Hello,

We are an aerial filming company and need a small guarded quadcopter that carries a cinema camera close to actors and through tight sets. A pilot flies it by goggles. We expect to take 40 a year.

The camera set is ours and weighs 630 g with lens, filter, drive and clamp. The body is 82.5 mm wide and 65 mm high, with two 1/4-20 sockets underneath, 26 mm apart and 5.5 mm deep. It needs 12 V and 10 W. The lens sees 52 degrees to each side and 35 degrees below its axis, and no part of the aircraft may show in the picture. We steady footage in software, but fine rotor shake spoils it.

The camera's angle is set by hand before a take, from level to at least 20 degrees up, and must survive a 10 g landing. The pilot's own camera, a 20 mm wide type, needs level to 25 degrees.

Please use what we already stock: six-inch three-bladed propellers, and six-cell 22.2 V, 2.2 Ah packs (106 x 43 x 34 mm, XT90 plug). We also supply the 5.8 GHz video transmitter with two screw-on antennas, and the 868 MHz receiver with two T-shaped ones.

Ready to fly, it should weigh under 2.2 kg and fit a case space 450 mm wide, 400 mm long and 210 mm high with the camera at any angle. We need four minutes of hover and lift of at least twice its weight. If it brushes a wall or a person's body, the blades must not touch.

It works outdoors in dry weather. The parts that take the knocks must be changeable on location with hand tools. This is a mid-priced professional tool: cost matters, but less than the picture.

Regards,
Head of aerial unit

**Design reasoning**

**What the brief fixes**

The propellers, pack, camera set and radios are given, so the work lies in the frame, the guards and the camera mount. I budget 1,775 g ready to fly, or 17.4 N. The pack holds 22.2 V x 2.2 Ah = 48.8 Wh. With 80% of it used and an estimated 560 W in hover, it lasts 48.8 x 0.8 / 560 = 0.07 h, or 4.2 minutes. That leaves little room for extra mass. The worst load on the camera mount is the 10 g landing.

**Open rings or closed ducts**

Closed ducts would keep out fingers from the sides as well as walls. Four cylinders 35 mm high and 1 mm thick at 80 mm radius weigh about 71 g in nylon. That is 4% more mass and about 6% more power, which brings hover just under four minutes. They also catch side wind.

I choose open guards: two flat plates, each with four rings, held 35 mm apart by 22 posts. The 152 mm propeller turns between two 159 mm openings, so in plan the tips have 3.5 mm. The ring is 8 mm wide and 175 mm across outside. That sets the rotors 176 mm apart lengthwise. Across, they stand 218 mm apart, which leaves 59 mm of deck between the openings for the 43 mm pack and its strap slots. The top of the propeller's stud stays 5.5 mm below the top of the deck. These rings alone do not keep fingers out. The grilles that the check below asks for use up some or all of the weight saved, but let more side wind through than closed ducts.

**Battery behind the camera, not under it**

With the camera at 25 degrees, the front of its drive stands 184 mm above the ground. A pack and pad under the camera would add 37 mm and make 221 mm, over the 210 mm allowed. So the camera sits forward on the deck and the pack behind it. The centre of mass then lies 12 mm ahead of the rotors' middle, and the front pair carries (88 + 12) / 176 = 57% of the weight.

The forward place also clears the picture. At level, the foremost guard lies 27 mm ahead of the filter and 62 mm below the lens axis, which is 66 degrees down. Seen from the lens mount, 50 mm further back, it is still 39 degrees down.

**Plates that carry the motors**

Both plates are routed from phenolic laminate, 4 mm below and 3 mm above. Carbon laminate is the real rival and is about six times stiffer. Phenolic does not screen the antennas that lie on and behind the plates, and it does not conduct next to open boards at 25 V. It costs less too. Its softness is the main compromise of this design.

Each motor stands on three spokes 10 mm wide. If one spoke took the full 12.4 N of a rotor alone, over 63.5 mm, its stress would be 12.4 x 63.5 / 26.7 = 30 MPa, well within the 100 MPa or so at which phenolic laminate breaks in bending. The inner spoke also carries the motor's three wires under ties.

**Motors and current**

At 1750 rpm per volt a motor gives 5.46 N mm per ampere: 0.10 N m lasting at 18 A and 0.19 N m for ten seconds at 35 A. Hover takes 140 W a motor at 16,000 rpm, so at most 140 / 1676 = 0.084 N m, and 0.095 N m at the front pair, before losses. Each propeller sits directly on its motor, whose two ball bearings carry the thrust.

Thrust and torque both grow with speed squared. At 27,000 rpm the four rotors lift (27 / 16)² = 2.8 times the weight, or 12.4 N each. In level balance the front pair reaches its limit first, which leaves 2.5 times. If hover really takes 0.095 N m there, the 0.19 N m peak stops it at 2.0. At full current all four motors draw 140 A, against 180 A for ten seconds at the XT90 and 75 A on each speed controller channel.

**Holding the camera's angle**

The camera plate hinges at its rear on a pivot bar. The simplest lock is to pinch that hinge. Two M3 screws at 1 kN each, with friction of 0.15 on two faces of about 2.8 mm radius, hold 1.7 N m. The moving set weighs 0.71 kg, and its centre lies about 40 mm ahead of the pivot and 56 mm above it. In the worst direction each g makes 0.71 x 9.81 x 0.069 = 0.48 N m, so the pinched hinge slips near 3.5 g.

Instead, two 40 mm struts join the plate's front to a cross bar that slides in two side rails. Two such screws now grip 4 x 1000 x 0.15 = 600 N along the rails. At 9 degrees the linkage gives this a lever of 16.6 mm: 10 N m, or 21 g. The price, in a 10 g landing near level, is a push of up to 600 N from the struts, which bends the camera plate to about 80 MPa. The slots' ends stop the plate at 25 degrees, and heels on the strut lugs land on the front brackets at level.

Toward level the lever shrinks to 2 mm, where the grip holds only 600 x 0.002 = 1.2 N m, or 2.5 g. So an M3 stop screw stands in each heel. Before a take both are wound down, with a 1.5 mm key beside the lens, until they meet the front brackets. They carry the camera at any angle from level to 10 degrees, and in a 10 g landing share 10 x 0.48 / 0.0625 = 77 N.

**Keeping rotor shake out**

The mount stands on four pairs of soft gel bushes of 25 N/mm each. That makes 200 N/mm under 0.71 kg, which rings at 85 Hz, under a third of the rotors' 267 Hz in hover. A sleeve sets the squeeze on each pair, and a through screw keeps the camera captive if the gel tears. A foam-lined support under the lens takes its weight off the bayonet.

**Making forty a year**

Forty aircraft do not pay for moulds. Flat parts are routed, which asks for inside corners that a cutter can follow. Bumpers, holders, riser and lens support are printed in PA12 powder, so tabs, pockets and leaning seats come free. Posts and the camera mount's spacers are turned from 6061-T6, and brackets, lugs and pivot bar are milled from it. The battery and camera pads are laser-cut EPDM.

The flight controller and a 12 V, 1.5 A camera regulator are our own boards. The motors, speed controller, bushes, plugs and fasteners are bought.

**Leads, assembly and service**

Two 10 AWG leads run from the tail socket to the speed controller. The camera's supply lead is tied under the deck and again to an eye on the riser, with slack between, so that it neither bridges the gel nor pulls on the plug.

The lower plate is built up first with posts, motors, boards and the end holders. The deck comes next as one unit, then the camera platform, the battery and last the propellers. A hatch through deck and battery pad reaches the transmitter's sockets. Opening the frame means taking the camera platform off first, because it covers some of the deck screws.

The nose and tail holders come out without that. Each slides out from between the plates together with its two posts, once their four screws are undone; at the nose, full camera tilt makes room for the key. The pilot camera is unscrewed first, and its lead leaves the holder through a slit below. At the tail the battery comes off and the antenna's ties are cut. The socket is then unscrewed, tipped out through the open back of its pocket and passed through the holder's window on its leads. Turned 25 degrees, its flange takes 38.5 x 25.4 mm of the window's 40 x 26.7 mm.

**Check against the brief**

The model that follows does not yet have the grilles and the cut in mass asked for below. Both must be made before its release.

- Mass under 2.2 kg: not yet shown with the grilles. The budget is 1,775 g, but a sum of the parts comes nearer 1,965 g, which leaves 235 g for them; to be worked out and weighed.
- Case space of 450 x 400 x 210 mm: met, 399 x 357 mm over the bumpers and 184 mm high at full tilt.
- Four minutes of hover: missed by calculation. It is 4.2 minutes on budget, but about 3.6 at 1,965 g. At that mass the front motors may also need 0.105 N m in hover, just over their lasting 0.10 N m. If their current in hover stays above 18 A, motors with more lasting torque must be fitted. Grilles included, the mass must come down to about 1,775 x (4.2 / 4)^(2/3) = 1,830 g, and further to make up for the power that the grilles' drag takes. That means at least 1,965 - 1,830 = 135 g, and the grilles' own weight, out of the frame and mount, which is not yet shown to be possible. If they cannot spare it, the buyer must be told before release that the stocked pack falls short of four minutes.
- Lift of twice the weight: to be tested on a thrust stand. It is 2.0 to 2.5 times by calculation on the budget mass, and a tenth less at 1,965 g, so it may fall short. It then takes less mass or motors with a higher peak torque.
- Camera set of 630 g, its sockets and its 12 V, 10 W supply: met. The screws enter 4.4 mm of the 5.5 mm, and the regulator gives 18 W.
- Clear picture: met at both ends of the tilt. Seen from the lens mount, the front guard lies 39 degrees below the axis at level and 62 at full tilt, and the lens sees 35. The grilles must stay under that line too.
- Camera tilt to at least 20 degrees: met, 0 to 25 degrees. Pilot's camera to 25 degrees: met, 0 to 30 degrees.
- Angle kept at 10 g: to be tested. By calculation the slider's grip holds it from about 4 degrees up, and the stop screws, with 77 N between them, from level to 10 degrees. They do not hold against an upward jolt, nor against a backward one, which also lifts the lens because the camera's centre lies above the pivot. Near level only the grip, with its little lever, and the friction where the struts are clamped do that, so the test must include both; if either moves the camera, the heels need a catch that also holds them down. The camera plate and hinge screws need a load test too. The plate's 80 MPa comes near the laminate's 100 MPa, and a carbon plate is the answer if it cracks.
- Rotor shake: to be tested. The phenolic frame's own first mode is estimated near 65 Hz; the same outlines in carbon are the remedy if it shows.
- Blades clear of walls and bodies: met for walls and other broad surfaces at the sides, since the tips run 13.8 mm inside the bumpers. Missed for hands and arms: fingers can pass the 32 mm gap between upper and lower bumpers, and the rotors are open above and below. PA12 bumpers are also stiff and soften a knock less than an elastomer would. Stiff, finger-proof grilles must close each rotor's sides, top and underside; they cost hover time and lift, so the thrust test has to include them. Their gaps, stiffness and weight have still to be worked out.
- Stocked propellers, packs and radios: met. The 152 mm propellers turn in 159 mm openings, the 43 mm pack has 59 mm of deck, and all four antennas have their seats.
- Outdoors, dry: met. The boards are open and the motor bearings have only shields, so rain is excluded.
- Knocked parts changed on location: met for the bumpers, with three screws and one 2 mm key each. The lower screws are locked more firmly than the upper ones, so their posts may need holding with pliers. The nose and tail holders, which a pole or branch can hit, slide out with their posts, and notches let pliers hold these. That is met for the nose. It is to be tested for the tail, where the socket fits through the window but its thick leads must bend far enough to let it out. Met for the antenna holders: their second screws sit under the deck, where a straight 2 mm key reaches them through holes in the lower plate. On the left the receiver's thin antenna lead crosses the key's way and must first be pushed aside.
- Cost: not costed.

design.py (build123d, millimetres) builds the pieces and their assembly, and ends with product, the parts list, where each made piece names the folder of its shop programs. Its other words: bodies: what moves as one, the first standing still; joins: how the copies of a body hold; joints: a tree, each at 0 in the pose drawn; holds_by: the pair that keeps a setting, or hand, or load; stops: copies that meet at the end of a range; loops: pins that close a linkage; cables: drawn only; order: each copy with the way it comes from, and how far; show: about six seconds of the product at work; in_place: wound, tied or threaded where it sits; yearly: how many are made in a year; spec: the ratings, loads, sizes and flows of such a product; drives: what moves each axis; tools: tool points with their payload; balances: it walks, flies, swims or balances. Part 1 of 3:

FILE: design.py
"""Guarded 6-inch cinema quadcopter. The nose points to -y, +x is its left side."""

import math

from build123d import *


BASE = (Align.CENTER, Align.CENTER, Align.MIN)
TOP = (Align.CENTER, Align.CENTER, Align.MAX)
SIDES = (1, -1)

# Threads and their holes
M2, M2_CLEAR, M2_PITCH = 2, 2.4, 0.4
M3, M3_CLEAR, M3_CORE, M3_PITCH = 3, 3.2, 2.5, 0.5
M5, M5_PITCH = 5, 0.8
TRIPOD, TRIPOD_CLEAR, TRIPOD_PITCH, TRIPOD_DEPTH = 6.35, 6.8, 1.27, 5.5  # 1/4-20 UNC, ISO 1222: screws stand 4.5 out
SMA, SMA_PITCH = 6.35, 0.706  # 1/4-36 UNS
THREAD_DEPTH, CORE_DEPTH = 10, 12.5  # blind M3 in the ends of posts and bars
PRINT_PLAY = 0.5  # on a width or diameter of a printed piece
PRINT_CLEAR = M3 + PRINT_PLAY
FOAM_T, FOAM_SET = 3, 2  # foam tape, free and fitted
M3_SINK = 6.8  # ISO 10642 head
M3_WASHER_T, M6_WASHER_T = 0.5, 1.6  # ISO 7089

# Frame
ROTOR_X, ROTOR_Y = 109, 88
RING_IN, RING_OUT, POST_CIRCLE = 79.5, 87.5, 83.5  # radii
NOSE_Y, NOSE_R, WAIST_R = 134, 20, 30
FOOT_H, LOWER_T, POST_H, UPPER_T = 4, 4, 35, 3
FLOOR_Z = FOOT_H + LOWER_T
ROOF_Z = FLOOR_Z + POST_H
DECK_Z = ROOF_Z + UPPER_T
POST_D = 5
POST_ANGLES = (0, 45, 90)
END_POST, BAY_POST = (25, 129.5), (36, 44.5)
SPOKE_W, SPOKE_R, PAD_R, SHAFT_RELIEF = 10, 5, 16, 7
SPOKE_ANGLE = math.degrees(math.atan2(ROTOR_Y, ROTOR_X))
QUARTERS = [(1, -1), (-1, -1), (-1, 1), (1, 1)]  # front left, front right, rear right, rear left
ROTORS = [(a * ROTOR_X, b * ROTOR_Y) for a, b in QUARTERS]
SPOKE_PLACES = [Pos(x, y) * Rot(0, 0, math.degrees(math.atan2(-y, -x)) - 90) for x, y in ROTORS]  # y runs along the inner spoke
RING_POSTS = [(a * (ROTOR_X + POST_CIRCLE * math.cos(math.radians(t))), b * (ROTOR_Y + POST_CIRCLE * math.sin(math.radians(t)))) for a, b in QUARTERS for t in POST_ANGLES]
BODY_POSTS = [(a * x, b * y) for x, y in (END_POST, BAY_POST) for a, b in QUARTERS] + [(a * ROTOR_X, 0) for a in SIDES]
POSTS = RING_POSTS + BODY_POSTS
MAST_POSTS = [(a * BAY_POST[0], BAY_POST[1]) for a in SIDES]
END_POSTS = BODY_POSTS[:4]  # too near the edge for a countersink
FLUSH_POSTS = [p for p in BODY_POSTS if p not in MAST_POSTS + END_POSTS]
DOMED_POSTS = RING_POSTS + MAST_POSTS + END_POSTS
LOWER_WINDOW = (31, 82, 33, 10)  # base at x, tip at x, half width, corner radius
UPPER_WINDOW = (36, 54, 26, 5)
HATCH = (0, 72, 24, 24)  # through deck and battery pad, over the video transmitter's sockets
DECK_WINDOWS = [(11, -120, 10, 11), (-11, -120, 10, 11), (0, -106, 14, 11), (0, -86, 34, 18), (0, -60, 34, 22), (0, -20, 24, 36), HATCH]  # x, y, width, length
FLOOR_WINDOWS = [(0, -118, 30, 10), (0, 0, 20, 20), (0, -38, 26, 24), (0, 98, 16, 30)]
WINDOW_R = 2.5
DRAINS = [(a * 24, y) for a in SIDES for y in (-53, -61, -98, -115)]
DRAIN_D = 4
KEY_SLOT_Y, KEY_SLOT_L, KEY_SLOT_W = -68, 17, 8  # a straight key reaches the camera's screws from below, at 0 to 9 degrees of tilt

# Bumpers
BUMPER_IN, BUMPER_OUT, BUMPER_OVERRUN = RING_OUT + 0.3, 89.8, 4.5
BUMPER_SWELL = 7  # radius round each post
TAB_IN, TAB_W, TAB_T, HEAD_POCKET = RING_IN, 13, 1.6, 6.4
UPPER_BUMPER_H, UPPER_TAB_H = 8.4, 2.6
LOWER_BUMPER_Z, LOWER_BUMPER_H, FOOT_W = 1.4, 7, 24
FACET_W, FACET_BLEND = 22, 20  # the flat on the lower bumper's corner; degrees from its middle to where it has run out

# Motor, 2307
BELL_D, SEAT_Z, SEAT_D, STUD_L = 29, 18.5, 11, 14
MOTOR_BASE_D, MOTOR_BASE_T, MOTOR_HOLES = 25, 4, 16  # the 16 mm motor pattern: four M3 on that circle
STATOR_D, STATOR_Z, STATOR_H, TEETH, POLES = 23, 6.5, 7, 12, 14
TUBE_D, TOOTH_W, AIR_GAP, MAGNET_T = 11, 2, 0.4, 1.5
SHAFT_D, BEARING_D, BEARING_W, BEARING_Z = 4, 9, 4, (2, 10.5)  # 684 ZZ
FLUX_Z, FLUX_H = 5, 10
MAGNET_IN = STATOR_D / 2 + AIR_GAP
FLUX_IN = MAGNET_IN + MAGNET_T
MOTOR_SCREWS = [(MOTOR_HOLES / 2 * math.cos(math.radians(t)), MOTOR_HOLES / 2 * math.sin(math.radians(t))) for t in (45, 135, 225, 315)]

# Propeller, 6 x 4 inch, three blades
HUB_D, HUB_H, HUB_BORE = 13, 7, 5.05
BLADE = [(5, 8, 2.4, 32, 0), (12, 11.5, 2, 34, 0), (21, 15.5, 1.7, 31, 0), (31, 17.5, 1.5, 27, 0), (42, 17, 1.3, 21, 0),
         (53, 15.5, 1.1, 17, 0), (63, 13, 1, 14.5, -0.3), (71, 9.5, 0.8, 13, -0.8), (76, 4, 0.6, 12, -1.5)]  # radius, chord, thickness, angle, sweep
BLADE_ANGLES = (34, 3, 87, 9)
PROP_Z = FLOOR_Z + SEAT_Z

# Dampers and tilt mount
DAMPER_X, FRONT_DAMPER_Y, PIVOT_Y, PIVOT_Z = 24, -115, -44, 55
# Soft gel, 25 N/mm a bush: the 0.71 kg mount rings at 85 Hz, under a third of the rotors' 267 Hz in hover
BUSH_D, BUSH_FREE, BUSH_T, BUSH_NECK, SLEEVE_D = 10, 3, 2.5, 7, 5  # the sleeve sets how far the flanges are squeezed
SLEEVE_L = UPPER_T + 2 * BUSH_T
WASHER_D, WASHER_T = 9, 0.8
BRACKET_Z = DECK_Z + BUSH_T
BRACKET_W, BRACKET_T, LUG_W, LUG_Y, LUG_R = 12, 2, 6, 8.5, 4.5
LUG_Z = PIVOT_Z - BRACKET_Z
DAMPERS = [(a * DAMPER_X, y) for y in (FRONT_DAMPER_Y, PIVOT_Y + LUG_Y) for a in SIDES]
RAIL_X, RAIL_T = DAMPER_X + LUG_W / 2, 3
RAIL_FRONT = FRONT_DAMPER_Y + LUG_Y - PIVOT_Y
RAIL_LOW, RAIL_HIGH, RAIL_HUMP, RAIL_TAIL = BRACKET_T - LUG_Z, 6.5, 13, 11
SLOT_Z = 1.5
CROSS_W, CROSS_H = 6, 10  # the cross tube is flat bar; a tongue at each end runs in the rail's slot and keeps it from turning
TONGUE_H, TONGUE_L, TONGUE_R, TONGUE_LEAD, SLOT_PLAY = 5, 2.5, 1.6, 0.3, 0.2
TILT, TILT_MAX = 9, 25
PIN_Y, PIN_Z = -80, 5  # the strut's pin, from the pivot
STRUT_L, STRUT_W, STRUT_T = 40, 11, 3
STRUT_SLOT, STRUT_WEB = 6, 2  # a web under the washer parts the slot from the clamp screw's hole
WAIST_AT, WAIST_L, WAIST_DEPTH = 22, 28, 2
SPACER_D, SHORT_SPACER_D, SHORT_SPACER = 7, 9, 2
STRUT_EYE, STRUT_NECK, STRUT_PLAY = 4.5, 4.45, 0.1  # the strut turns on its spacer's neck
WAVE_T = 0.5
STRUT_X = RAIL_X + RAIL_T + SHORT_SPACER
BAR_W, BAR_UNDER, BAR_CHAMFER, PIVOT_SCREW_X, SUPPORT_SCREW_X = 8, 3.5, 1.5, 5.5, 7.5
BAR_PLAY, BAR_LEAD, SADDLE_Z = 0.1, 0.8, 3  # the bar drops between the rear brackets until its saddles sit on their lugs
STRUT_LUG_W, STRUT_LUG_FRONT, STRUT_LUG_BACK, STRUT_LUG_R, STRUT_LUG_SCREWS = 15, -4.5, 8.5, 2, (5, 13)  # y from the pin
HEEL_L, HEEL_Z, SLOT_OVERRUN = 12, LUG_R - PIN_Z, 0.5  # the lug's heel lands on the front bracket when the camera is level
PIVOT_BAR_L, SADDLE_R = 2 * (DAMPER_X - BAR_PLAY) - LUG_W, LUG_R + BAR_PLAY
TRAY_W, TRAY_T, TRAY_Z, TRAY_FRONT, TRAY_BACK, TRAY_R = 53, 4, 10, -89.5, 9, 4
TRAY_TOP = TRAY_Z + TRAY_T
TRAY_SLOTS, TRAY_SLOT_Y, TRAY_SLOT_L, TRAY_SLOT_W = (-10, 0, 10), -57, 26, 6
LONG_SPACER, NECK_L = STRUT_X - STRUT_PLAY - TRAY_W / 2, STRUT_T + 2 * STRUT_PLAY
STRUT_LUG_X = (TRAY_W - STRUT_LUG_W) / 2
TRAY_SCREWS = [(a * PIVOT_SCREW_X, 0) for a in SIDES] + [(a * STRUT_LUG_X, PIN_Y + y) for a in SIDES for y in STRUT_LUG_SCREWS]
STOP_SCREW_IN, STOP_SCREW_L = 4.5, 16  # from the lug's middle; wound down onto the front brackets they hold 0 to 10 degrees
STOP_SCREWS = [(a * (STRUT_LUG_X + STOP_SCREW_IN), RAIL_FRONT) for a in SIDES]
RISER_W, RISER_L, RISER_T, RISER_Y, CAMERA_PAD_T = 48, 46, 8, -17, 1
EYE_AT, EYE_W, EYE_BAR, EYE_T, POWER_LEAD_D = (-16, 12.5), 10, 5, 3, 3  # the camera's lead is tied to an eye behind the riser
CAMERA_SCREWS = [(a * 13, -20) for a in SIDES]
SUPPORT_W, SUPPORT_L, SUPPORT_H = 34, 10, 19
INSERT_D, INSERT_L = 4, 4

# Cinema camera, lens, filter and SSD; y runs from the camera's back
CAMERA_W, CAMERA_H, CAMERA_BACK = 82.5, 65.4, 4
CAMERA_Z = TRAY_TOP + RISER_T + CAMERA_PAD_T
AXIS_Z = CAMERA_Z + CAMERA_H / 2
CAMERA_REAR_L, CAMERA_FRONT_Y, BOSS_Y, FLANGE_Y = 25, -45, -59, -61.5
BOSS_D, FLANGE_D, THROAT_D, BAYONET_D = 59, 57, 38, 41.5  # Micro Four Thirds
TOP_THREAD_Y, TOP_SOCKETS = -20, [(a * 31, -9) for a in SIDES]
SOLE_W, SOLE_FRONT_Y = 38, -43  # the flat sole round the two lower sockets
SOCKET_Y, POWER_Z, USB_Z = -12, 14, 42  # on the right side
BARREL_D, LOCK_D, LOCK_PITCH, LOCK_L, ELBOW = 5.5, 8, 0.75, 3, 11  # locking 12 V socket, 5.5 x 2.5 in an M8 x 0.75 bush
USB_W, USB_T, USB_GRIP = 8.3, 2.5, 0.04
LENS_D, LENS_L, FILTER_THREAD = 52, 39, 46
FILTER_D, FILTER_L, GLASS_D = 66, 11, 58
SSD_W, SSD_L, SSD_T, SSD_BACK = 57, 85, 8, 2.5
CLAMP_W, CLAMP_L, CLAMP_T, CLAMP_Y = 67, 28, 7, -15.5
CLAMP_SCREW_SEAT, CLAMP_SCREW_L, CAMERA_SCREW_L = 3.4, 7.9, 19
CLAMP_Z = CAMERA_Z + CAMERA_H

# Nose and tail
HOLDER_T, HOLDER_H, HOLDER_BORE = 8, POST_H - 0.3, POST_D + PRINT_PLAY
PILOT_Y, PILOT_Z, PILOT_TILT, PILOT_TILT_MAX = -136, 25.5, 20, 30
PILOT_W, PILOT_L, PILOT_LENS_D, PILOT_NOSE = 20, 15, 17, 13
CHEEK_T, CHEEK_R, CHEEK_Y, CHEEK_FLOOR, CHEEK_BLEND = 3.5, 16, -138, 2, 4
FRICTION_D, FRICTION_T, FRICTION_SET = 8, 1, 0.8  # rubber washers beside the pilot camera, free and fitted
CHEEK_X = PILOT_W / 2 + FRICTION_SET
HOLDER_PAD = (30, 5)  # foam that keeps each holder from rattling
HOLDER_PAD_Z = POST_H - FOAM_SET
NOTCH_H, NOTCH_BACK = 9, 2.4
BOOM_W, BOOM_T, BOOM_SEAT, BOOM_TIES, TAIL_ANTENNA_Y = 22, 4, 14, (-6, 6), 160
XT90_Y, XT90_Z, SHELF_W, SHELF_T = 146, 48, 44, 4  # the battery socket's flange lies on a shelf behind the deck
XT90_W, XT90_T, XT90_PITCH, XT90_WALL = 21, 10.5, 11, 1.2  # XT90E-M panel socket and its plug
XT90_FLANGE, XT90_FLANGE_T, XT90_SCREWS = (41, 14), 3.5, (-16, 16)
XT90_SHROUD, XT90_UNDER, XT90_CUP, XT90_GRIP = 10, 5, 5, 16
XT90_PINCH = 0.04
XT90_MOUTH = XT90_Z + XT90_FLANGE_T + XT90_SHROUD
MAIN_LEAD_D = 5.5  # 10 AWG in silicone

# Antennas
MAST_AT, MAST_LEAN = (36, 14, 59), 25
MAST_D, MAST_L, MAST_BORE, MAST_FLOOR, MAST_TAPER = 12.6, 24, 9.8, 2.5, 0.5
SMA_FLATS, SMA_FLANGE, SMA_STUD, SMA_KEY_PLAY = 8, 2, 11, 0.3  # SMA bulkhead jack; its hexagon is keyed in the holder
SMA_WASHER_D, SMA_WASHER_T, SMA_NUT_FLATS, SMA_NUT_T = 9.5, 0.5, 7.9, 1.8
SMA_SOCKET, SMA_COUPLING, BOOT_D, BOOT_TIP_D, BOOT_L = 5.5, 8, 9.2, 7.6, 32  # the antenna's plug and its boot
ANTENNA_Z = SMA_STUD - SMA_SOCKET  # the plug seats on the jack's face, 0.7 clear of the bulkhead nut
GUIDE_Z, SPANNER_ROOM = ANTENNA_Z + SMA_COUPLING + 1, 10  # a rigid holder is open at the nuts for an 8 mm spanner
MAST_FOOT_T, MAST_WEB = 3, 5
MAST_SCREW, MAST_BOSS_D, MAST_BOSS_H = (31, 27), 9, 8  # a second screw from under the deck
MAST_SCREWS = [(a * MAST_SCREW[0], MAST_SCREW[1]) for a in SIDES]
COAX_D, COAX_RISE, COAX_BEND, COAX_BEND_R, COAX_RUN, COAX_SWING = 5, 35.5, 21, 30, 60, 8
CAP_D, CAP_L = 11.5, 25
DIPOLE_L, DIPOLE_HUB_D, DIPOLE_HUB_L, DIPOLE_SWEEP = 160, 6, 34, 7
SIDE_ANTENNA, TAIL_ANTENNA_Z = (62.5, 17), FLOOR_Z + UPPER_T + DIPOLE_HUB_D / 2
ANTENNA_TIES = (3, 16)
TIE_W, TIE_T = 2.5, 1
TIE_LEG = (DIPOLE_HUB_D + TIE_T) / 2
LEAD_TIE = (-8, -43.5, ROOF_Z - DIPOLE_HUB_D / 2)  # holds both cameras' leads under the deck
WIRE_D, WIRE_TIES = 2, (24, 58)

# Battery
BATTERY_W, BATTERY_L, BATTERY_H, BATTERY_Y, CELLS = 43, 106, 34, 65, 6
BATTERY_PAD_T = 3
BATTERY_END, BATTERY_TOP = BATTERY_Y + BATTERY_L / 2, DECK_Z + BATTERY_PAD_T + BATTERY_H
STRAP_W, STRAP_T, STRAP_Y, STRAP_SLOT, STRAP_ARCH = 20, 1.5, (48, 97), 2.5, 4.5
BALANCE_W, BALANCE_L, BALANCE_T = 17.5, 7.5, 4  # the balance plug is tucked under the rear strap

# Electronics
STACK, STACK_HOLE, BOARD_T = 30.5, 4, 1.6  # the 30.5 mm flight stack pattern
STACK_SCREWS = [(a * STACK / 2, b * STACK / 2) for a, b in QUARTERS]
GROMMET_D, GROMMET_H, STACK_NUT, STACK_SPACER = 6.5, 7.6, 2.4, 3
ESC_GROMMET_Z = FLOOR_Z + STACK_NUT
FC_GROMMET_Z = ESC_GROMMET_Z + GROMMET_H + STACK_SPACER
ESC_Z, FC_Z = (z + (GROMMET_H - BOARD_T) / 2 for z in (ESC_GROMMET_Z, FC_GROMMET_Z))
ESC_W, ESC_L, ESC_TAB = 45, 41, 4.2
ESC_PADS, ESC_PAD_X, ESC_INLET = (2, 6, 10), 20.8, (7.8, 22)
CAPACITOR_D, CAPACITOR_L, CAPACITOR_Y = 10, 20, 14
FC_W, BOARD_R, BOOT_BUTTON = 40, 3, (2.3, 10.8)
REGULATOR_W, REGULATOR_L, REGULATOR_Y, REGULATOR_HOLES, REGULATOR_HOLE, REGULATOR_SPACER = 28, 40, -96, 20, 2.2, 3
REGULATOR_SCREWS = [(a * REGULATOR_HOLES / 2, REGULATOR_Y + b * REGULATOR_HOLES / 2) for a, b in QUARTERS]
REGULATOR_Z = FLOOR_Z + REGULATOR_SPACER
REGULATOR_IN, REGULATOR_OUT = (-4, 16), (4, -16)  # the middles of its two sockets
VTX_W, VTX_L, VTX_H, VTX_Y, VTX_HOLES = 36, 38, 14, 98, 25.5
VTX_SCREWS = [(a * VTX_HOLES / 2, VTX_Y + b * VTX_HOLES / 2) for a, b in QUARTERS]
RECEIVER_W, RECEIVER_L, RECEIVER_H, RECEIVER_Y = 24, 16, 5, 58


def polar(radius, angle):
    return radius * math.cos(math.radians(angle)), radius * math.sin(math.radians(angle))


def strut_ends(tilt):
    """Y and z of the strut's pin, and y of its clamp screw, from the pivot."""
    y, z = polar(math.hypot(PIN_Y, PIN_Z), math.degrees(math.atan2(PIN_Z, PIN_Y)) - tilt)
    return y, z, y + math.sqrt(STRUT_L**2 - (z - SLOT_Z) ** 2)


def tapped_end(plane):
    """A blind M3 hole into the face that the plane lies on."""
    with BuildPart() as hole:
        with Locations(plane):
            Cylinder(M3 / 2, THREAD_DEPTH, align=TOP)
            Cylinder(M3_CORE / 2, CORE_DEPTH, align=TOP)
    return hole.part


# ---------------------------------------------------------------- frame

def frame_outline():
    """The outline that both plates share, with the holes for the posts."""
    centre = Vector(ROTOR_X, ROTOR_Y)
    nose = Vector(ROTOR_X - math.sqrt((RING_OUT + NOSE_R) ** 2 - (NOSE_Y + NOSE_R - ROTOR_Y) ** 2), NOSE_Y + NOSE_R)
    waist = Vector(ROTOR_X + math.sqrt((RING_OUT + WAIST_R) ** 2 - ROTOR_Y**2), 0)
    start, end = (centre + (p - centre).normalized() * RING_OUT for p in (nose, waist))
    with BuildSketch() as outline:
        with BuildLine():
            Line((0, NOSE_Y), (nose.X, NOSE_Y))
            TangentArc((nose.X, NOSE_Y), start, tangent=(1, 0))
            ThreePointArc(start, centre + Vector(polar(RING_OUT, 45)), end)
            TangentArc((waist.X - WAIST_R, 0), end, tangent=(0, 1))
            mirror(about=Plane.XZ)
            mirror(about=Plane.YZ)
        make_face()
        with Locations(*POSTS):
            Circle(M3_CLEAR / 2, mode=Mode.SUBTRACT)
    return outline.sketch


def waist_windows(base, tip, half, radius):
    with BuildSketch() as windows:
        Polygon((base, -half), (tip, 0), (base, half), align=None)
        fillet(windows.vertices(), radius)
        mirror(about=Plane.YZ)
    return windows.sketch


def rotor_openings():
    """The three openings between the spokes of each ring."""
    with BuildSketch() as openings:
        with Locations((ROTOR_X, ROTOR_Y)):
            Circle(RING_IN)
            Circle(PAD_R, mode=Mode.SUBTRACT)
            for angle in (POST_ANGLES[0], POST_ANGLES[-1], 180 + SPOKE_ANGLE):
                Rectangle(RING_OUT, SPOKE_W, rotation=angle, align=(Align.MIN, Align.CENTER), mode=Mode.SUBTRACT)
        fillet(openings.vertices(), SPOKE_R)
        mirror(about=Plane.XZ)
        mirror(about=Plane.YZ)
    return openings.sketch


def make_lower_plate():
    outline, openings, windows = frame_outline(), rotor_openings(), waist_windows(*LOWER_WINDOW)
    with BuildPart() as plate:
        with BuildSketch():
            add(outline)
            add(openings, mode=Mode.SUBTRACT)
            add(windows, mode=Mode.SUBTRACT)
            for x, y, width, length in FLOOR_WINDOWS:
                with Locations((x, y)):
                    RectangleRounded(width, length, WINDOW_R, mode=Mode.SUBTRACT)
            with Locations(*[(x, KEY_SLOT_Y) for x, _ in CAMERA_SCREWS]):
                SlotOverall(KEY_SLOT_L, KEY_SLOT_W, rotation=90, mode=Mode.SUBTRACT)
        extrude(amount=LOWER_T)
        with Locations(*SPOKE_PLACES):
            Hole(SHAFT_RELIEF / 2)
            with Locations(*MOTOR_SCREWS):
                Hole(M3_CLEAR / 2)
        with Locations(*STACK_SCREWS):
            Hole(M3_CLEAR / 2)
        with Locations(*REGULATOR_SCREWS, *VTX_SCREWS):
            Hole(M2_CLEAR / 2)
        with Locations(*DRAINS, *MAST_SCREWS):  # a straight key reaches the antenna holders' screws from below
            Hole(DRAIN_D / 2)
    return plate.part


def make_upper_plate():
    outline, windows = frame_outline(), waist_windows(*UPPER_WINDOW)
    with BuildPart() as plate:
        with BuildSketch():
            add(outline)
            add(windows, mode=Mode.SUBTRACT)
            with Locations(*ROTORS):
                Circle(RING_IN, mode=Mode.SUBTRACT)
            for x, y, width, length in DECK_WINDOWS:
                with Locations((x, y)):
                    RectangleRounded(width, length, WINDOW_R, mode=Mode.SUBTRACT)
            with Locations(*[(a * (BATTERY_W + STRAP_T) / 2, y) for a in SIDES for y in STRAP_Y]):
                SlotCenterToCenter(STRAP_W, STRAP_SLOT, rotation=90, mode=Mode.SUBTRACT)  # for 20 mm straps
        extrude(amount=UPPER_T)
        with Locations(*[(x, y, UPPER_T) for x, y in FLUSH_POSTS]):
            CounterSinkHole(M3_CLEAR / 2, M3_SINK / 2, counter_sink_angle=90)
        with Locations(*DAMPERS):
            Hole(BUSH_NECK / 2)
        with Locations(*MAST_SCREWS):
            Hole(M3_CLEAR / 2)
        with Locations(BOOT_BUTTON):  # a pin reaches the flight controller's button
            Hole(DRAIN_D / 2)
        with Locations(*[(x + a * TIE_LEG, y) for a in SIDES for x, y in (*((SIDE_ANTENNA[0], y) for y in ANTENNA_TIES), LEAD_TIE[:2])]):
            Hole(M3_CLEAR / 2)
    return plate.part


def make_post():
    with BuildPart() as post:
        Cylinder(POST_D / 2, POST_H, align=BASE)
        chamfer(post.edges().filter_by(GeomType.CIRCLE), 0.2)
        for plane in (Plane.XY.offset(POST_H), Plane.YX):
            add(tapped_end(plane), mode=Mode.SUBTRACT)
    return post.part


def bumper_band(facet=False):
    """The strip round a ring's outer quarter, which swells at each post; the origin is the rotor's axis."""
    first, middle, last = POST_ANGLES[0] - BUMPER_OVERRUN, POST_ANGLES[1], POST_ANGLES[-1] + BUMPER_OVERRUN
    with BuildSketch() as band:
        Circle(BUMPER_OUT)
        with Locations(*[polar(POST_CIRCLE, t) for t in (POST_ANGLES[::2] if facet else POST_ANGLES)]):
            Circle(BUMPER_SWELL)
        if facet:
            crown, (x, y) = POST_CIRCLE + BUMPER_SWELL + 0.5, polar(BUMPER_OUT - 0.2, FACET_BLEND)
            Polygon((x, -y), (crown, -FACET_W / 2), (crown, FACET_W / 2), (x, y), rotation=middle, align=None)
        Circle(BUMPER_IN, mode=Mode.SUBTRACT)
        Polygon((0, 0), *[polar(2 * RING_OUT, t) for t in (first, middle, last)], align=None, mode=Mode.INTERSECT)
    return band.sketch


def bumper_tabs(widths):
    with BuildSketch() as tabs:
        for angle, width in zip(POST_ANGLES, widths):
            with Locations(polar(RING_OUT, angle)):
                RectangleRounded(2 * (RING_OUT - TAB_IN), width, 3.5, rotation=angle)
        Circle(BUMPER_OUT, mode=Mode.INTERSECT)
    return tabs.sketch


def make_upper_bumper():
    band, tabs = bumper_band(), bumper_tabs([TAB_W] * 3)
    with BuildPart() as bumper:
        with BuildSketch(Plane.XY.offset(UPPER_TAB_H)):
            add(band)
        extrude(amount=-UPPER_BUMPER_H)
        extrude(tabs, amount=UPPER_TAB_H, dir=(0, 0, 1))
        with Locations(*[(*polar(POST_CIRCLE, t), UPPER_TAB_H) for t in POST_ANGLES]):
            CounterBoreHole(PRINT_CLEAR / 2, HEAD_POCKET / 2, UPPER_TAB_H - TAB_T)
    return bumper.part


def make_lower_bumper():
    band, feet = bumper_band(facet=True), bumper_tabs([TAB_W, FOOT_W, TAB_W])
    with BuildPart() as bumper:
        with BuildSketch(Plane.XY.offset(LOWER_BUMPER_Z)):
            add(band)
        extrude(amount=LOWER_BUMPER_H)
        extrude(feet, amount=FOOT_H, dir=(0, 0, 1))
        with Locations(*[Pos(*polar(POST_CIRCLE, t)) * Rot(180, 0, 0) for t in POST_ANGLES]):
            CounterBoreHole(PRINT_CLEAR / 2, HEAD_POCKET / 2, FOOT_H - TAB_T)
    return bumper.part


def holder_wall():
    """The wall that slides over two posts; the origin lies between their feet."""
    with BuildPart() as wall:
        with BuildSketch():
            SlotCenterToCenter(2 * END_POST[0], HOLDER_T)
            with Locations(*[(a * END_POST[0], 0) for a in SIDES]):
                Circle(HOLDER_BORE / 2, mode=Mode.SUBTRACT)
        extrude(amount=HOLDER_H)
        with Locations((0, 0, HOLDER_PAD_Z)):
            Box(*(v + PRINT_PLAY for v in HOLDER_PAD), FOAM_T, align=BASE, mode=Mode.SUBTRACT)
    return wall.part


def make_nose_holder():
    y, z, half = PILOT_Y + END_POST[1], PILOT_Z - FLOOR_Z, PILOT_W / 2
    wall, outside, front = holder_wall(), CHEEK_X + CHEEK_T, -HOLDER_T / 2
    with BuildPart() as holder:
        add(wall)
        with BuildSketch(Plane.YZ):  # cheeks
            with Locations((CHEEK_Y + END_POST[1], z)):
                Circle(CHEEK_R)
                Rectangle(CHEEK_R, 2 * CHEEK_R, align=(Align.MIN, Align.CENTER))
            with Locations((front, z)):
                Rectangle(2 * CHEEK_R, HOLDER_H, align=(Align.MIN, Align.CENTER), mode=Mode.SUBTRACT)
        extrude(amount=outside, both=True)
        with BuildSketch(Plane.XY.offset(z)):  # they blend into the wall
            with Locations((0, front)):
                Rectangle(2 * (outside + CHEEK_BLEND), CHEEK_BLEND, align=(Align.CENTER, Align.MAX))
            with Locations(*[(a * (outside + CHEEK_BLEND), front - CHEEK_BLEND) for a in SIDES]):
                Circle(CHEEK_BLEND, mode=Mode.SUBTRACT)
        extrude(amount=CHEEK_R, both=True)
        with Locations((0, 0, z + half + 0.05)):  # the window's roof stops the camera when it is level
            Box(2 * CHEEK_X, 2 * HOLDER_T, PILOT_W + 3, align=TOP, mode=Mode.SUBTRACT)
        Box(3, 2 * HOLDER_T, HOLDER_T, align=BASE, mode=Mode.SUBTRACT)  # the camera's lead leaves through this slit
        with Locations((0, front, 0)):
            Box(2 * CHEEK_X, 2 * CHEEK_R, HOLDER_H, align=(Align.CENTER, Align.MAX, Align.MIN), mode=Mode.SUBTRACT)
        with Locations(Pos(0, y, z) * Rot(-PILOT_TILT_MAX, 0, 0)):  # two nubs stop it at full tilt
            with Locations(*[(a * half, PILOT_L / 2 + 0.05, 3) for a in SIDES]):
                Box(5, 3, 5, align=(Align.CENTER, Align.MIN, Align.MIN))
        for a in SIDES:  # a round-ended notch lets a key reach the camera's screw
            with BuildSketch(Plane.YZ.offset(a * (CHEEK_X + CHEEK_FLOOR))):
                with Locations((y, z)):
                    Circle(NOTCH_H / 2)
                    Rectangle(NOTCH_BACK - y, NOTCH_H, align=(Align.MIN, Align.CENTER))
            extrude(amount=a * END_POST[0], mode=Mode.SUBTRACT)
        with Locations((0, y, z)):
            Cylinder(M2_CLEAR / 2, 2 * outside, rotation=(0, 90, 0), mode=Mode.SUBTRACT)
    return holder.part


def make_tail_holder():
    wall = holder_wall()
    y = TAIL_ANTENNA_Y - END_POST[1]
    socket_y, socket_z = XT90_Y - END_POST[1], XT90_Z - FLOOR_Z
    with BuildPart() as holder:
        add(wall)
        with BuildSketch(Plane.XZ):  # way for the battery and antenna leads
            with Locations((0, HOLDER_H / 2)):
                RectangleRounded(40, HOLDER_H - 8, 4)
        extrude(amount=HOLDER_T, both=True, mode=Mode.SUBTRACT)
        Box(BOOM_W, y + BOOM_SEAT / 2, BOOM_T, align=(Align.CENTER, Align.MIN, Align.MIN))  # boom; the control antenna is tied to its seat
        with Locations((0, y, UPPER_T)):
            Box(BOOM_W, BOOM_SEAT, BOOM_T, align=BASE, mode=Mode.SUBTRACT)
        with Locations(*[(x, y + a * TIE_LEG) for x in BOOM_TIES for a in SIDES]):
            Hole(PRINT_CLEAR / 2)
        with BuildSketch(Plane.XY.offset(HOLDER_H)):  # shelf and seat of the battery socket
            Polygon((-SHELF_W / 2, HOLDER_T / 2), (SHELF_W / 2, HOLDER_T / 2), (XT90_SCREWS[1] + 3, socket_y), (XT90_SCREWS[0] - 3, socket_y), align=None)
        extrude(amount=-SHELF_T)
        with BuildSketch(Plane.XY.offset(socket_z)):
            with Locations((0, socket_y)):
                SlotOverall(*XT90_FLANGE)
        extrude(amount=HOLDER_H - SHELF_T - socket_z)
        with Locations((0, socket_y, socket_z)):
            Box(XT90_W + PRINT_PLAY, XT90_T + PRINT_PLAY, POST_H / 2, align=TOP, mode=Mode.SUBTRACT)
            Box(XT90_W + PRINT_PLAY, XT90_T, POST_H / 2, align=(Align.CENTER, Align.MIN, Align.MAX), mode=Mode.SUBTRACT)  # open at the back for the soldered leads
        with Locations(*[(a * END_POST[0], -1.5, HOLDER_H / 2) for a in SIDES]):  # pliers hold the posts here
            Box(HOLDER_T + 4, HOLDER_T, NOTCH_H, align=(Align.CENTER, Align.MIN, Align.CENTER), mode=Mode.SUBTRACT)
        with Locations(*[(x, socket_y, socket_z) for x in XT90_SCREWS]):
            Hole(INSERT_D / 2, INSERT_L + 2)
    return holder.part


def make_left_antenna_holder():
    """The origin is the post's screw, on the deck."""
    mast = Pos(MAST_AT[0] - BAY_POST[0], MAST_AT[1] - BAY_POST[1], MAST_AT[2] - DECK_Z) * Rot(0, MAST_LEAN, 0)
    screw = (MAST_SCREW[0] - BAY_POST[0], MAST_SCREW[1] - BAY_POST[1])
    with BuildPart() as holder:
        with BuildSketch(Plane(mast * Plane.YZ.location)):  # the web carries the jack's seat and the guide above it
            Polygon((7, -20), (25, -20), (25, 0), (16, 18), (9, MAST_L), (5, MAST_L), (5, GUIDE_Z), (SPANNER_ROOM, GUIDE_Z), (SPANNER_ROOM, MAST_FLOOR),
                    (5, MAST_FLOOR), (5, -SMA_FLANGE), (7, -2 * SMA_FLANGE), align=None)
        extrude(amount=MAST_WEB / 2, both=True)
        split(bisect_by=Plane.XY)
        with BuildSketch():
            Circle(5)
            with Locations(screw):
                Circle(6.5)
            with Locations((-6, -3)):
                Circle(4.5)
            make_hull()
        extrude(amount=MAST_FOOT_T)
        Cylinder(PRINT_CLEAR / 2, MAST_FOOT_T, align=BASE, mode=Mode.SUBTRACT)
        with Locations(screw):
            Cylinder(MAST_BOSS_D / 2, MAST_BOSS_H, align=BASE)
            Cylinder(INSERT_D / 2, INSERT_L + 2, align=BASE, mode=Mode.SUBTRACT)
        with BuildSketch(Plane(mast).offset(-SMA_FLANGE)):  # seat for an SMA bulkhead jack
            Circle(MAST_D / 2)
            Circle((SMA + PRINT_PLAY) / 2, mode=Mode.SUBTRACT)
        extrude(amount=SMA_FLANGE + MAST_FLOOR)
        with BuildSketch(Plane(mast)):
            RegularPolygon((SMA_FLATS + SMA_KEY_PLAY) / 2, 6, major_radius=False)
        extrude(amount=-SMA_FLANGE, mode=Mode.SUBTRACT)
        with Locations(mast * Pos(0, 0, GUIDE_Z)):  # the guide takes knocks on the antenna off its plug
            Cone(MAST_D / 2, MAST_D / 2 - MAST_TAPER, MAST_L - GUIDE_Z, align=BASE)
            Cylinder(MAST_BORE / 2, MAST_L, align=BASE, mode=Mode.SUBTRACT)
    return holder.part


def make_right_antenna_holder():
    left = make_left_antenna_holder()
    with BuildPart() as holder:
        mirror(left, about=Plane.YZ)
    return holder.part


def make_battery_pad():
    with BuildPart() as pad:
        with BuildSketch():
            RectangleRounded(BATTERY_W - 3, BATTERY_L - 4, 5)
            with Locations((HATCH[0], HATCH[1] - BATTERY_Y)):
                RectangleRounded(*HATCH[2:], WINDOW_R, mode=Mode.SUBTRACT)
        extrude(amount=BATTERY_PAD_T)
    return pad.part


# ---------------------------------------------------------------- tilt mount

def make_bracket():
    """The origin is the damper's axis, under the foot."""
    with BuildPart() as bracket:
        with BuildSketch():
            Circle(BRACKET_W / 2)
            Rectangle(BRACKET_W, LUG_Y + LUG_R, align=(Align.CENTER, Align.MIN))
            Circle(M3_CLEAR / 2, mode=Mode.SUBTRACT)
        extrude(amount=BRACKET_T)
        with BuildSketch(Plane.YZ):
            with Locations((LUG_Y, LUG_Z)):
                Circle(LUG_R)
                Rectangle(2 * LUG_R, LUG_Z, align=(Align.CENTER, Align.MAX))
                Circle(M3_CLEAR / 2, mode=Mode.SUBTRACT)
        extrude(amount=LUG_W / 2, both=True)
    return bracket.part


def tube(outside, bore, length):
    with BuildPart() as ring:
        Cylinder(outside / 2, length, align=BASE)
        Hole(bore / 2)
    return ring.part


def make_damper_sleeve():
    return tube(SLEEVE_D, M3_CLEAR, SLEEVE_L)


def make_short_spacer():
    return tube(SHORT_SPACER_D, M3_CLEAR, SHORT_SPACER)


def make_long_spacer():
    with BuildPart() as spacer:
        Cylinder(SPACER_D / 2, LONG_SPACER, align=BASE)
        Cylinder(STRUT_NECK / 2, LONG_SPACER + NECK_L, align=BASE)
        Hole(M3_CLEAR / 2)
    return spacer.part


def make_cross_tube():
    """Lies along x; its shoulders bear on the rails."""
    end = RAIL_X + TONGUE_L
    with BuildPart() as bar:
        with BuildSketch(Plane.YZ):
            RectangleRounded(CROSS_W, TONGUE_H, TONGUE_R)
        extrude(amount=end, both=True)
        chamfer(bar.edges().group_by(Axis.X)[0] + bar.edges().group_by(Axis.X)[-1], TONGUE_LEAD)
        Box(2 * RAIL_X, CROSS_W, CROSS_H)
        for a in SIDES:
            add(tapped_end(Plane((a * end, 0, 0), z_dir=(a, 0, 0))), mode=Mode.SUBTRACT)
    return bar.part


def make_rail():
    """Lies flat; the origin is the pivot, and x runs aft."""
    front, ends = RAIL_FRONT - LUG_R, (strut_ends(TILT_MAX)[2], strut_ends(0)[2] + SLOT_OVERRUN)
    with BuildPart() as rail:
        with BuildSketch() as outline:
            Polygon((front, RAIL_LOW), (RAIL_TAIL, RAIL_LOW), (RAIL_TAIL, RAIL_HIGH), (0, RAIL_HUMP), (-RAIL_TAIL, RAIL_HIGH), (front, RAIL_HIGH), align=None)
            fillet(outline.vertices().group_by(Axis.Y)[0], 1.5)
            fillet([v for v in outline.vertices() if v.Y > 0], 5)
            with Locations((0, 0), (RAIL_FRONT, 0)):
                Circle(M3_CLEAR / 2, mode=Mode.SUBTRACT)
            with Locations((sum(ends) / 2, SLOT_Z)):  # its front end stops the full tilt
                RectangleRounded(ends[1] - ends[0] + CROSS_W, TONGUE_H + SLOT_PLAY, TONGUE_R, mode=Mode.SUBTRACT)
        extrude(amount=RAIL_T)
    return rail.part


def make_strut():
    """Lies flat; the origin is its pin, and x runs to the clamp screw."""
    waist = (WAIST_L**2 / 4 + WAIST_DEPTH**2) / (2 * WAIST_DEPTH)
    with BuildPart() as strut:
        with BuildSketch():
            with Locations((STRUT_L / 2, 0)):
                SlotCenterToCenter(STRUT_L, STRUT_W)
            with Locations((WAIST_AT, STRUT_W / 2 - WAIST_DEPTH + waist)):
                Circle(waist, mode=Mode.SUBTRACT)
            Circle(STRUT_EYE / 2, mode=Mode.SUBTRACT)
            with Locations((STRUT_L, 0)):
                Circle(M3_CLEAR / 2, mode=Mode.SUBTRACT)
            with Locations((STRUT_L - M3_CLEAR / 2 - STRUT_WEB - STRUT_SLOT / 2, 0)):
                SlotOverall(STRUT_SLOT, M3_CLEAR, mode=Mode.SUBTRACT)
        extrude(amount=STRUT_T)
    return strut.part


def make_strut_lug():
    """The origin is the middle of the strut's pin."""
    back = STRUT_LUG_BACK + HEEL_L
    with BuildPart() as lug:
        with BuildSketch(Plane.XY.offset(-BAR_UNDER)):
            with Locations((0, (STRUT_LUG_FRONT + back) / 2)):
                RectangleRounded(STRUT_LUG_W, back - STRUT_LUG_FRONT, STRUT_LUG_R)
        extrude(amount=BAR_UNDER + TRAY_Z - PIN_Z)
        with Locations((0, STRUT_LUG_BACK, HEEL_Z)):
            Box(STRUT_LUG_W, HEEL_L, BAR_UNDER, align=(Align.CENTER, Align.MIN, Align.MAX), mode=Mode.SUBTRACT)
        with Locations(Plane.YZ):
            Hole(M3 / 2)
        with Locations(*[(0, y) for y in STRUT_LUG_SCREWS], *[(a * STOP_SCREW_IN, RAIL_FRONT - PIN_Y) for a in SIDES]):  # the lug fits either side
            Hole(M3 / 2)
    return lug.part


def make_pivot_bar():
    with BuildPart() as bar:
        with BuildSketch(Plane.YZ):
            with Locations((0, TRAY_Z)):
                Rectangle(BAR_W, TRAY_Z + BAR_UNDER, align=(Align.CENTER, Align.MAX))
        extrude(amount=PIVOT_BAR_L / 2, both=True)
        chamfer(bar.edges().filter_by(Axis.Y).group_by(Axis.Z)[0], BAR_LEAD)
        with BuildSketch(Plane.YZ):  # the long edges clear the brackets' feet
            for a in SIDES:
                Polygon((a * BAR_W / 2, -BAR_UNDER), (a * BAR_W / 2, BAR_CHAMFER - BAR_UNDER), (a * (BAR_W / 2 - BAR_CHAMFER), -BAR_UNDER), align=None)
        extrude(amount=PIVOT_BAR_L / 2, both=True, mode=Mode.SUBTRACT)
        with BuildSketch(Plane.YZ):  # saddles
            with Locations((0, TRAY_Z)):
                Rectangle(BAR_W, TRAY_Z - SADDLE_Z, align=(Align.CENTER, Align.MAX))
            Circle(SADDLE_R, mode=Mode.SUBTRACT)
        extrude(amount=TRAY_W / 2, both=True)
        for a in SIDES:
            add(tapped_end(Plane((a * PIVOT_BAR_L / 2, 0, 0), z_dir=(a, 0, 0))), mode=Mode.SUBTRACT)
        with Locations(*[(a * PIVOT_SCREW_X, 0) for a in SIDES]):
            Hole(M3 / 2)
    return bar.part


def make_camera_plate():
    """The origin lies over the pivot."""
    with BuildPart() as plate:
        with BuildSketch():
            with Locations((0, (TRAY_FRONT + TRAY_BACK) / 2)):
                RectangleRounded(TRAY_W, TRAY_BACK - TRAY_FRONT, TRAY_R)
            with Locations(*[(x, TRAY_SLOT_Y) for x in TRAY_SLOTS]):
                SlotOverall(TRAY_SLOT_L, TRAY_SLOT_W, rotation=90, mode=Mode.SUBTRACT)
        extrude(amount=TRAY_T)
        with Locations(*[(x, y, TRAY_T) for x, y in TRAY_SCREWS]):
            CounterSinkHole(M3_CLEAR / 2, M3_SINK / 2, counter_sink_angle=90)
        with Locations(*[(a * SUPPORT_SCREW_X, PIN_Y) for a in SIDES], *STOP_SCREWS):
            Hole(M3_CLEAR / 2)
        with Locations(*CAMERA_SCREWS):
            Hole(TRIPOD_CLEAR / 2)
    return plate.part


def riser_outline():
    with BuildSketch() as outline:
        with Locations((0, RISER_Y)):
            RectangleRounded(RISER_W, RISER_L, 4)
        with Locations(*CAMERA_SCREWS):
            Circle(TRIPOD_CLEAR / 2, mode=Mode.SUBTRACT)
    return outline.sketch


def make_riser():
    outline = riser_outline()
    with BuildPart() as riser:
        extrude(outline, amount=RISER_T)
        with BuildSketch():  # lightening windows
            with Locations(*[(0, CAMERA_SCREWS[0][1] + y) for y in (-12, 16)]):
                RectangleRounded(RISER_W - 10, 9, 3)
        extrude(amount=RISER_T, mode=Mode.SUBTRACT)
        with BuildSketch(Plane.XY.offset(RISER_T)):  # eye for the lead's tie
            with Locations((EYE_AT[0], EYE_AT[1] + EYE_BAR / 2)):
                RectangleRounded(EYE_W, EYE_W + 2, 2, align=(Align.CENTER, Align.MAX))
            with Locations((EYE_AT[0], EYE_AT[1] - EYE_BAR / 2)):
                Rectangle(TIE_W + 1, 2 * TIE_T, align=(Align.CENTER, Align.MAX), mode=Mode.SUBTRACT)
        extrude(amount=-EYE_T)
    return riser.part


def make_camera_pad():
    outline = riser_outline()
    with BuildPart() as pad:
        extrude(outline, amount=CAMERA_PAD_T)
    return pad.part


def make_lens_support():
    with BuildPart() as support:
        with BuildSketch():
            RectangleRounded(SUPPORT_W, SUPPORT_L, 1)
        extrude(amount=SUPPORT_H)
        with Locations((0, 0, AXIS_Z - TRAY_TOP)):
            Cylinder(LENS_D / 2 + FOAM_SET, SUPPORT_L, rotation=(90, 0, 0), mode=Mode.SUBTRACT)
        with Locations(*[(a * SUPPORT_SCREW_X, 0) for a in SIDES]):
            Cylinder(INSERT_D / 2, INSERT_L + 2, align=BASE, mode=Mode.SUBTRACT)
    return support.part


def make_saddle_pad():
    """Foam tape in the support's saddle; the origin is on the lens's axis."""
    with BuildPart() as pad:
        with BuildSketch(Plane.XZ):
            Circle(LENS_D / 2 + FOAM_SET)
            Circle(LENS_D / 2 + FOAM_SET - FOAM_T, mode=Mode.SUBTRACT)
            Polygon((0, 0), polar(LENS_D, -120), polar(LENS_D, -60), align=None, mode=Mode.INTERSECT)
        extrude(amount=SUPPORT_L / 2 - 1, both=True)
    return pad.part


def foam_strip(width, length):
    with BuildPart() as strip:
        Box(width, length, FOAM_T, align=BASE)
    return strip.part


# ---------------------------------------------------------------- boards

def board(width, length, pattern, hole):
    with BuildPart() as bare:
        with BuildSketch():
            RectangleRounded(width, length, BOARD_R)
            with GridLocations(pattern, pattern, 2, 2):
                Circle(hole / 2, mode=Mode.SUBTRACT)
        extrude(amount=BOARD_T)
    return bare.part


def make_flight_controller():
    return board(FC_W, FC_W, STACK, STACK_HOLE)


def make_camera_regulator():
    return board(REGULATOR_W, REGULATOR_L, REGULATOR_HOLES, REGULATOR_HOLE)


def make_speed_controller():
    bare = board(ESC_W, ESC_L, STACK, STACK_HOLE)
    with BuildPart() as esc:
        add(bare)
        with Locations((0, ESC_L / 2)):
            Box(20, 2 * ESC_TAB, BOARD_T, align=BASE)
        with Locations((0, 0, BOARD_T)):
            with GridLocations(9, 9, 2, 2):  # one processor a motor
                Box(5, 5, 0.9, align=BASE)
            with Locations((0, 2.2 - ESC_L / 2)):  # eight-pin socket, 1.0 pitch
                Box(10, 4.2, 2.7, align=BASE)
            with Locations((0, 16)):  # current shunt
                Box(6.4, 6.4, 0.9, align=BASE)
    return esc.part


def make_speed_controller_metal():
    """The transistors' cans under the board, and the pads between them and it."""
    with BuildPart() as metal:
        with Locations((0, 0, -0.2)):
            with GridLocations(6.8, 5.6, 6, 4):
                Box(5.8, 4.9, 1, align=TOP)
        Box(40, 21.8, 0.2, align=TOP)
    return metal.part


def make_capacitor():
    """Lies along y; the origin is between the tips of its leads."""
    with BuildPart() as can:
        with Locations((0, CAPACITOR_Y, 0)):
            Cylinder(CAPACITOR_D / 2, CAPACITOR_L, rotation=(90, 0, 0))
        fillet(can.edges().filter_by(GeomType.CIRCLE), 0.6)
        with Locations(*[(a * 2.5, 2.5, 0) for a in SIDES]):
            Box(0.6, 5, 0.6)
    return can.part


def make_video_transmitter():
    with BuildPart() as case:
        with BuildSketch():
            RectangleRounded(VTX_W, VTX_L, 3)
        extrude(amount=VTX_H)
        with Locations((0, 0, VTX_H)):
            with GridLocations(3, 1, 10, 1):
                Box(1.6, VTX_L, 2.5, align=TOP, mode=Mode.SUBTRACT)
        with GridLocations(VTX_HOLES, VTX_HOLES, 2, 2):
            Cylinder(M2 / 2, 5, align=BASE, mode=Mode.SUBTRACT)
        with Locations(*[(a * 14, -VTX_L / 2, 8) for a in SIDES]):  # antenna sockets
            Cylinder(1.8, 4, rotation=(90, 0, 0))
        with Locations(*[(a * 5, -VTX_L / 2, 8) for a in SIDES]):  # sockets for the flight controller and the pilot camera
            Box(8, 2, 3)
    return case.part


def make_receiver():
    with BuildPart() as receiver:
        Box(RECEIVER_W, RECEIVER_L, RECEIVER_H, align=BASE)
        fillet(receiver.edges().filter_by(Axis.X), 1.5)
    return receiver.part


def make_grommet():
    with BuildPart() as grommet:
        Cylinder(GROMMET_D / 2, GROMMET_H, align=BASE)
        with BuildSketch(Plane.XY.offset(GROMMET_H / 2)):
            Circle(GROMMET_D)
            Circle(STACK_HOLE / 2, mode=Mode.SUBTRACT)
        extrude(amount=BOARD_T / 2, both=True, mode=Mode.SUBTRACT)
        Hole(M3 / 2 + 0.03)
    return grommet.part


# ---------------------------------------------------------------- motors and propellers

def turned(profile, plane=Plane.XZ, axis=Axis.Z):
    with BuildPart() as body:
        with BuildSketch(plane):
            Polygon(*profile, align=None)
        revolve(axis=axis)
    return body.part


def make_motor_base():
    top = BEARING_Z[1] + BEARING_W
    with BuildPart() as base:
        with BuildSketch():
            Circle(MOTOR_BASE_D / 2)
            with PolarLocations(MOTOR_BASE_D / 2 + 1, 4):
                Circle(4.5, mode=Mode.SUBTRACT)
            with Locations(*MOTOR_SCREWS):
                Circle(M3 / 2, mode=Mode.SUBTRACT)
        extrude(amount=MOTOR_BASE_T)
        Cylinder(TUBE_D / 2, top, align=BASE)
        Hole(BEARING_D / 2 - 0.7)
        Cylinder(BEARING_D / 2, BEARING_Z[0] + BEARING_W, align=BASE, mode=Mode.SUBTRACT)
        with Locations((0, 0, top)):
            Cylinder(BEARING_D / 2, BEARING_W, align=TOP, mode=Mode.SUBTRACT)
    return base.part


def make_motor_stator():
    with BuildPart() as stator:
        with BuildSketch(Plane.XY.offset(STATOR_Z)):
            Circle(STATOR_D / 2)
            Circle(STATOR_D / 2 - 0.8, mode=Mode.SUBTRACT)
            with PolarLocations(STATOR_D / 2, TEETH, 180 / TEETH):
                Rectangle(3, 1.3, mode=Mode.SUBTRACT)
            with PolarLocations(STATOR_D / 2 - 3, TEETH):
                Rectangle(5.2, TOOTH_W)
            Circle(TUBE_D / 2 + 1)
            Circle(TUBE_D / 2, mode=Mode.SUBTRACT)
        extrude(amount=STATOR_H)
    return stator.part


def make_motor_windings():
    with BuildPart() as coils:
        with BuildSketch(Plane.XY.offset(STATOR_Z - 1.5)):
            with PolarLocations(0, TEETH):
                Polygon((6.6, -1.6), (10.3, -2.5), (10.3, 2.5), (6.6, 1.6), align=None)
        extrude(amount=STATOR_H + 3)
        with BuildSketch(Plane.XY.offset(STATOR_Z - 2)):  # the wires from coil to coil
            Circle(8)
            Circle(7, mode=Mode.SUBTRACT)
        extrude(amount=1)
        with Locations((0, 0, STATOR_Z)):
            with PolarLocations(STATOR_D / 2 - 3, TEETH):
                Box(6, TOOTH_W, STATOR_H, align=BASE, mode=Mode.SUBTRACT)
    return coils.part


def make_motor_bearing_outer():
    return tube(BEARING_D, 5.8, BEARING_W)


def make_motor_bearing_inner():
    return tube(5.7, SHAFT_D, BEARING_W)


def make_motor_magnets():
    with BuildPart() as magnets:
        with BuildSketch(Plane.XY.offset(STATOR_Z - 0.5)):
            Circle(FLUX_IN)
            Circle(MAGNET_IN, mode=Mode.SUBTRACT)
            with PolarLocations(MAGNET_IN, POLES):
                Rectangle(2 * MAGNET_T - 0.6, 0.9, mode=Mode.SUBTRACT)
        extrude(amount=STATOR_H + 1)
    return magnets.part


def make_motor_flux_ring():
    with BuildPart() as ring:
        with BuildSketch(Plane.XY.offset(FLUX_Z)):
            Circle(BELL_D / 2)
            Circle(FLUX_IN, mode=Mode.SUBTRACT)
        extrude(amount=FLUX_H)
    return ring.part

def make_motor_bell():
    rim, r, low = FLUX_Z + FLUX_H, BELL_D / 2, BEARING_Z[1] + BEARING_W
    dish = turned([(SHAFT_D / 2, low), (2.8, low), (2.8, low + 0.6), (5, rim + 1), (12.4, rim + 0.5), (12.4, rim - 1), (FLUX_IN, rim - 1), (FLUX_IN, rim),
                   (r, rim), (r, rim + 0.8), (r - 1.2, rim + 2), (SEAT_D / 2, SEAT_Z - 0.6), (SEAT_D / 2, SEAT_Z), (SHAFT_D / 2, SEAT_Z)])
    with BuildPart() as bell:
        add(dish)
        with BuildSketch() as windows:
            with PolarLocations(0, 6):
                Polygon((5.8, -2.2), (10.8, -5.1), (12.2, 0), (10.8, 5.1), (5.8, 2.2), align=None)
            fillet(windows.vertices(), 1.2)
        extrude(amount=SEAT_Z, mode=Mode.SUBTRACT)
    return bell.part


def make_motor_shaft():
    """With the head of the collar screw that keeps it in the bearings."""
    top = SEAT_Z + STUD_L
    return turned([(0, 0.5), (2.8, 0.5), (2.8, BEARING_Z[0]), (SHAFT_D / 2, BEARING_Z[0]), (SHAFT_D / 2, SEAT_Z), (M5 / 2, SEAT_Z), (M5 / 2, top - 0.5), (M5 / 2 - 0.5, top), (0, top)])


def make_anticlockwise_propeller():
    with BuildPart() as blade:
        for radius, chord, thick, angle, lead in BLADE:
            with BuildSketch(Plane((radius, lead, HUB_H / 2), x_dir=(0, *polar(1, angle)), z_dir=(1, 0, 0))):
                with BuildLine():
                    Spline((-chord / 2, 0), (0, 0.8 * thick), (0.3 * chord, 0.7 * thick), (chord / 2, 0))
                    Spline((chord / 2, 0), (0.3 * chord, -0.25 * thick), (0, -0.2 * thick), (-chord / 2, -0.25))
                    Line((-chord / 2, -0.25), (-chord / 2, 0))
                make_face()
        loft()
    with BuildPart() as propeller:
        Cylinder(HUB_D / 2, HUB_H, align=BASE)
        with PolarLocations(0, 3):
            add(blade.part)
        Hole(HUB_BORE / 2)
    return propeller.part


def make_clockwise_propeller():
    other = make_anticlockwise_propeller()
    with BuildPart() as propeller:
        mirror(other, about=Plane.XZ)
    return propeller.part


# ---------------------------------------------------------------- cameras

def across(y):
    """The plane square to the lens at y; it looks forward."""
    return Plane((0, y, CAMERA_H / 2), x_dir=(1, 0, 0), z_dir=(0, -1, 0))


def bayonet_lugs(angle):
    with BuildSketch() as lugs:
        with PolarLocations(BAYONET_D / 2, 3, angle):
            Rectangle(8, 14)
        Circle(BAYONET_D / 2, mode=Mode.INTERSECT)
    return lugs.sketch


def make_cinema_camera():
    """The origin is the middle of the back's lower edge."""
    side = CAMERA_W / 2
    with BuildPart() as camera:
        with BuildSketch(across(0)):
            RectangleRounded(CAMERA_W, CAMERA_H, 6)
        extrude(amount=CAMERA_REAR_L)
        fillet(camera.edges().group_by(Axis.Y)[0] + camera.edges().group_by(Axis.Y)[-1], 1.5)
        for y, width, height, radius in ((-CAMERA_REAR_L, CAMERA_W - 4, CAMERA_H - 3.2, 9), (CAMERA_FRONT_Y, 69, CAMERA_H - 3.2, 15)):
            with BuildSketch(across(y)):
                RectangleRounded(width, height, radius)
        loft()
        with BuildSketch():  # sole
            with Locations((0, SOLE_FRONT_Y)):
                RectangleRounded(SOLE_W, -SOLE_FRONT_Y - 10, 3, align=(Align.CENTER, Align.MIN))
        extrude(amount=3)
        with BuildSketch(across(CAMERA_FRONT_Y)):
            Circle(BOSS_D / 2)
        extrude(amount=CAMERA_FRONT_Y - BOSS_Y)
        with BuildSketch(across(CAMERA_FRONT_Y + 8)):  # housing of the lens release
            with Locations((31, 0)):
                RectangleRounded(10, 21, 2)
        extrude(amount=CAMERA_FRONT_Y + 8 - BOSS_Y - 5)
        with BuildSketch(across(BOSS_Y)):
            Circle(BAYONET_D / 2 + 0.3)
        extrude(amount=-16, mode=Mode.SUBTRACT)
        for a in SIDES:  # seams of the side panels
            with BuildSketch(Plane((a * side, -12, CAMERA_H / 2), x_dir=(0, 1, 0), z_dir=(a, 0, 0))):
                RectangleRounded(18.6, 53, 4)
                RectangleRounded(17.4, 51.8, 3.4, mode=Mode.SUBTRACT)
            extrude(amount=-0.6, mode=Mode.SUBTRACT)
        with BuildSketch(Plane.YZ.offset(side)):  # two video sockets
            with Locations((-11, 13), (-11, 25)):
                Circle(4.5)
                Circle(3.2, mode=Mode.SUBTRACT)
        extrude(amount=5)
        with Locations(Plane((side, -7, 41), z_dir=(1, 0, 0))):  # sound socket
            Hole(1.8, 6)
        with Locations(Plane((-side - LOCK_L, SOCKET_Y, POWER_Z), z_dir=(-1, 0, 0))):
            Cylinder(LOCK_D / 2, LOCK_L, align=TOP)
            Hole(BARREL_D / 2, 10)
        with BuildSketch(Plane.YZ.offset(-side)):
            with Locations((SOCKET_Y, USB_Z)):
                SlotOverall(USB_W, USB_T)
        extrude(amount=6.5, mode=Mode.SUBTRACT)
        with Locations(*[(x, y - CAMERA_BACK) for x, y in CAMERA_SCREWS]):
            Cylinder(TRIPOD / 2, TRIPOD_DEPTH, align=BASE, mode=Mode.SUBTRACT)
        with Locations(*[(x, y, CAMERA_H) for x, y in ((0, TOP_THREAD_Y), *TOP_SOCKETS)]):
            Hole(TRIPOD / 2, TRIPOD_DEPTH)
    return camera.part


def make_lens_mount():
    gaps = bayonet_lugs(30)
    with BuildPart() as mount:
        with BuildSketch(across(BOSS_Y)):
            Circle(FLANGE_D / 2)
            Circle(THROAT_D / 2 + 0.1, mode=Mode.SUBTRACT)
            add(offset(gaps, 0.2, mode=Mode.PRIVATE), mode=Mode.SUBTRACT)
        extrude(amount=BOSS_Y - FLANGE_Y)
    return mount.part


def make_lens_release():
    with BuildPart() as button:
        with BuildSketch(across(BOSS_Y + 5)):
            with Locations((32.6, 0)):
                RectangleRounded(6, 20, 1.5)
        extrude(amount=3)
        fillet(button.edges().group_by(Axis.Y)[0], 0.8)
    return button.part
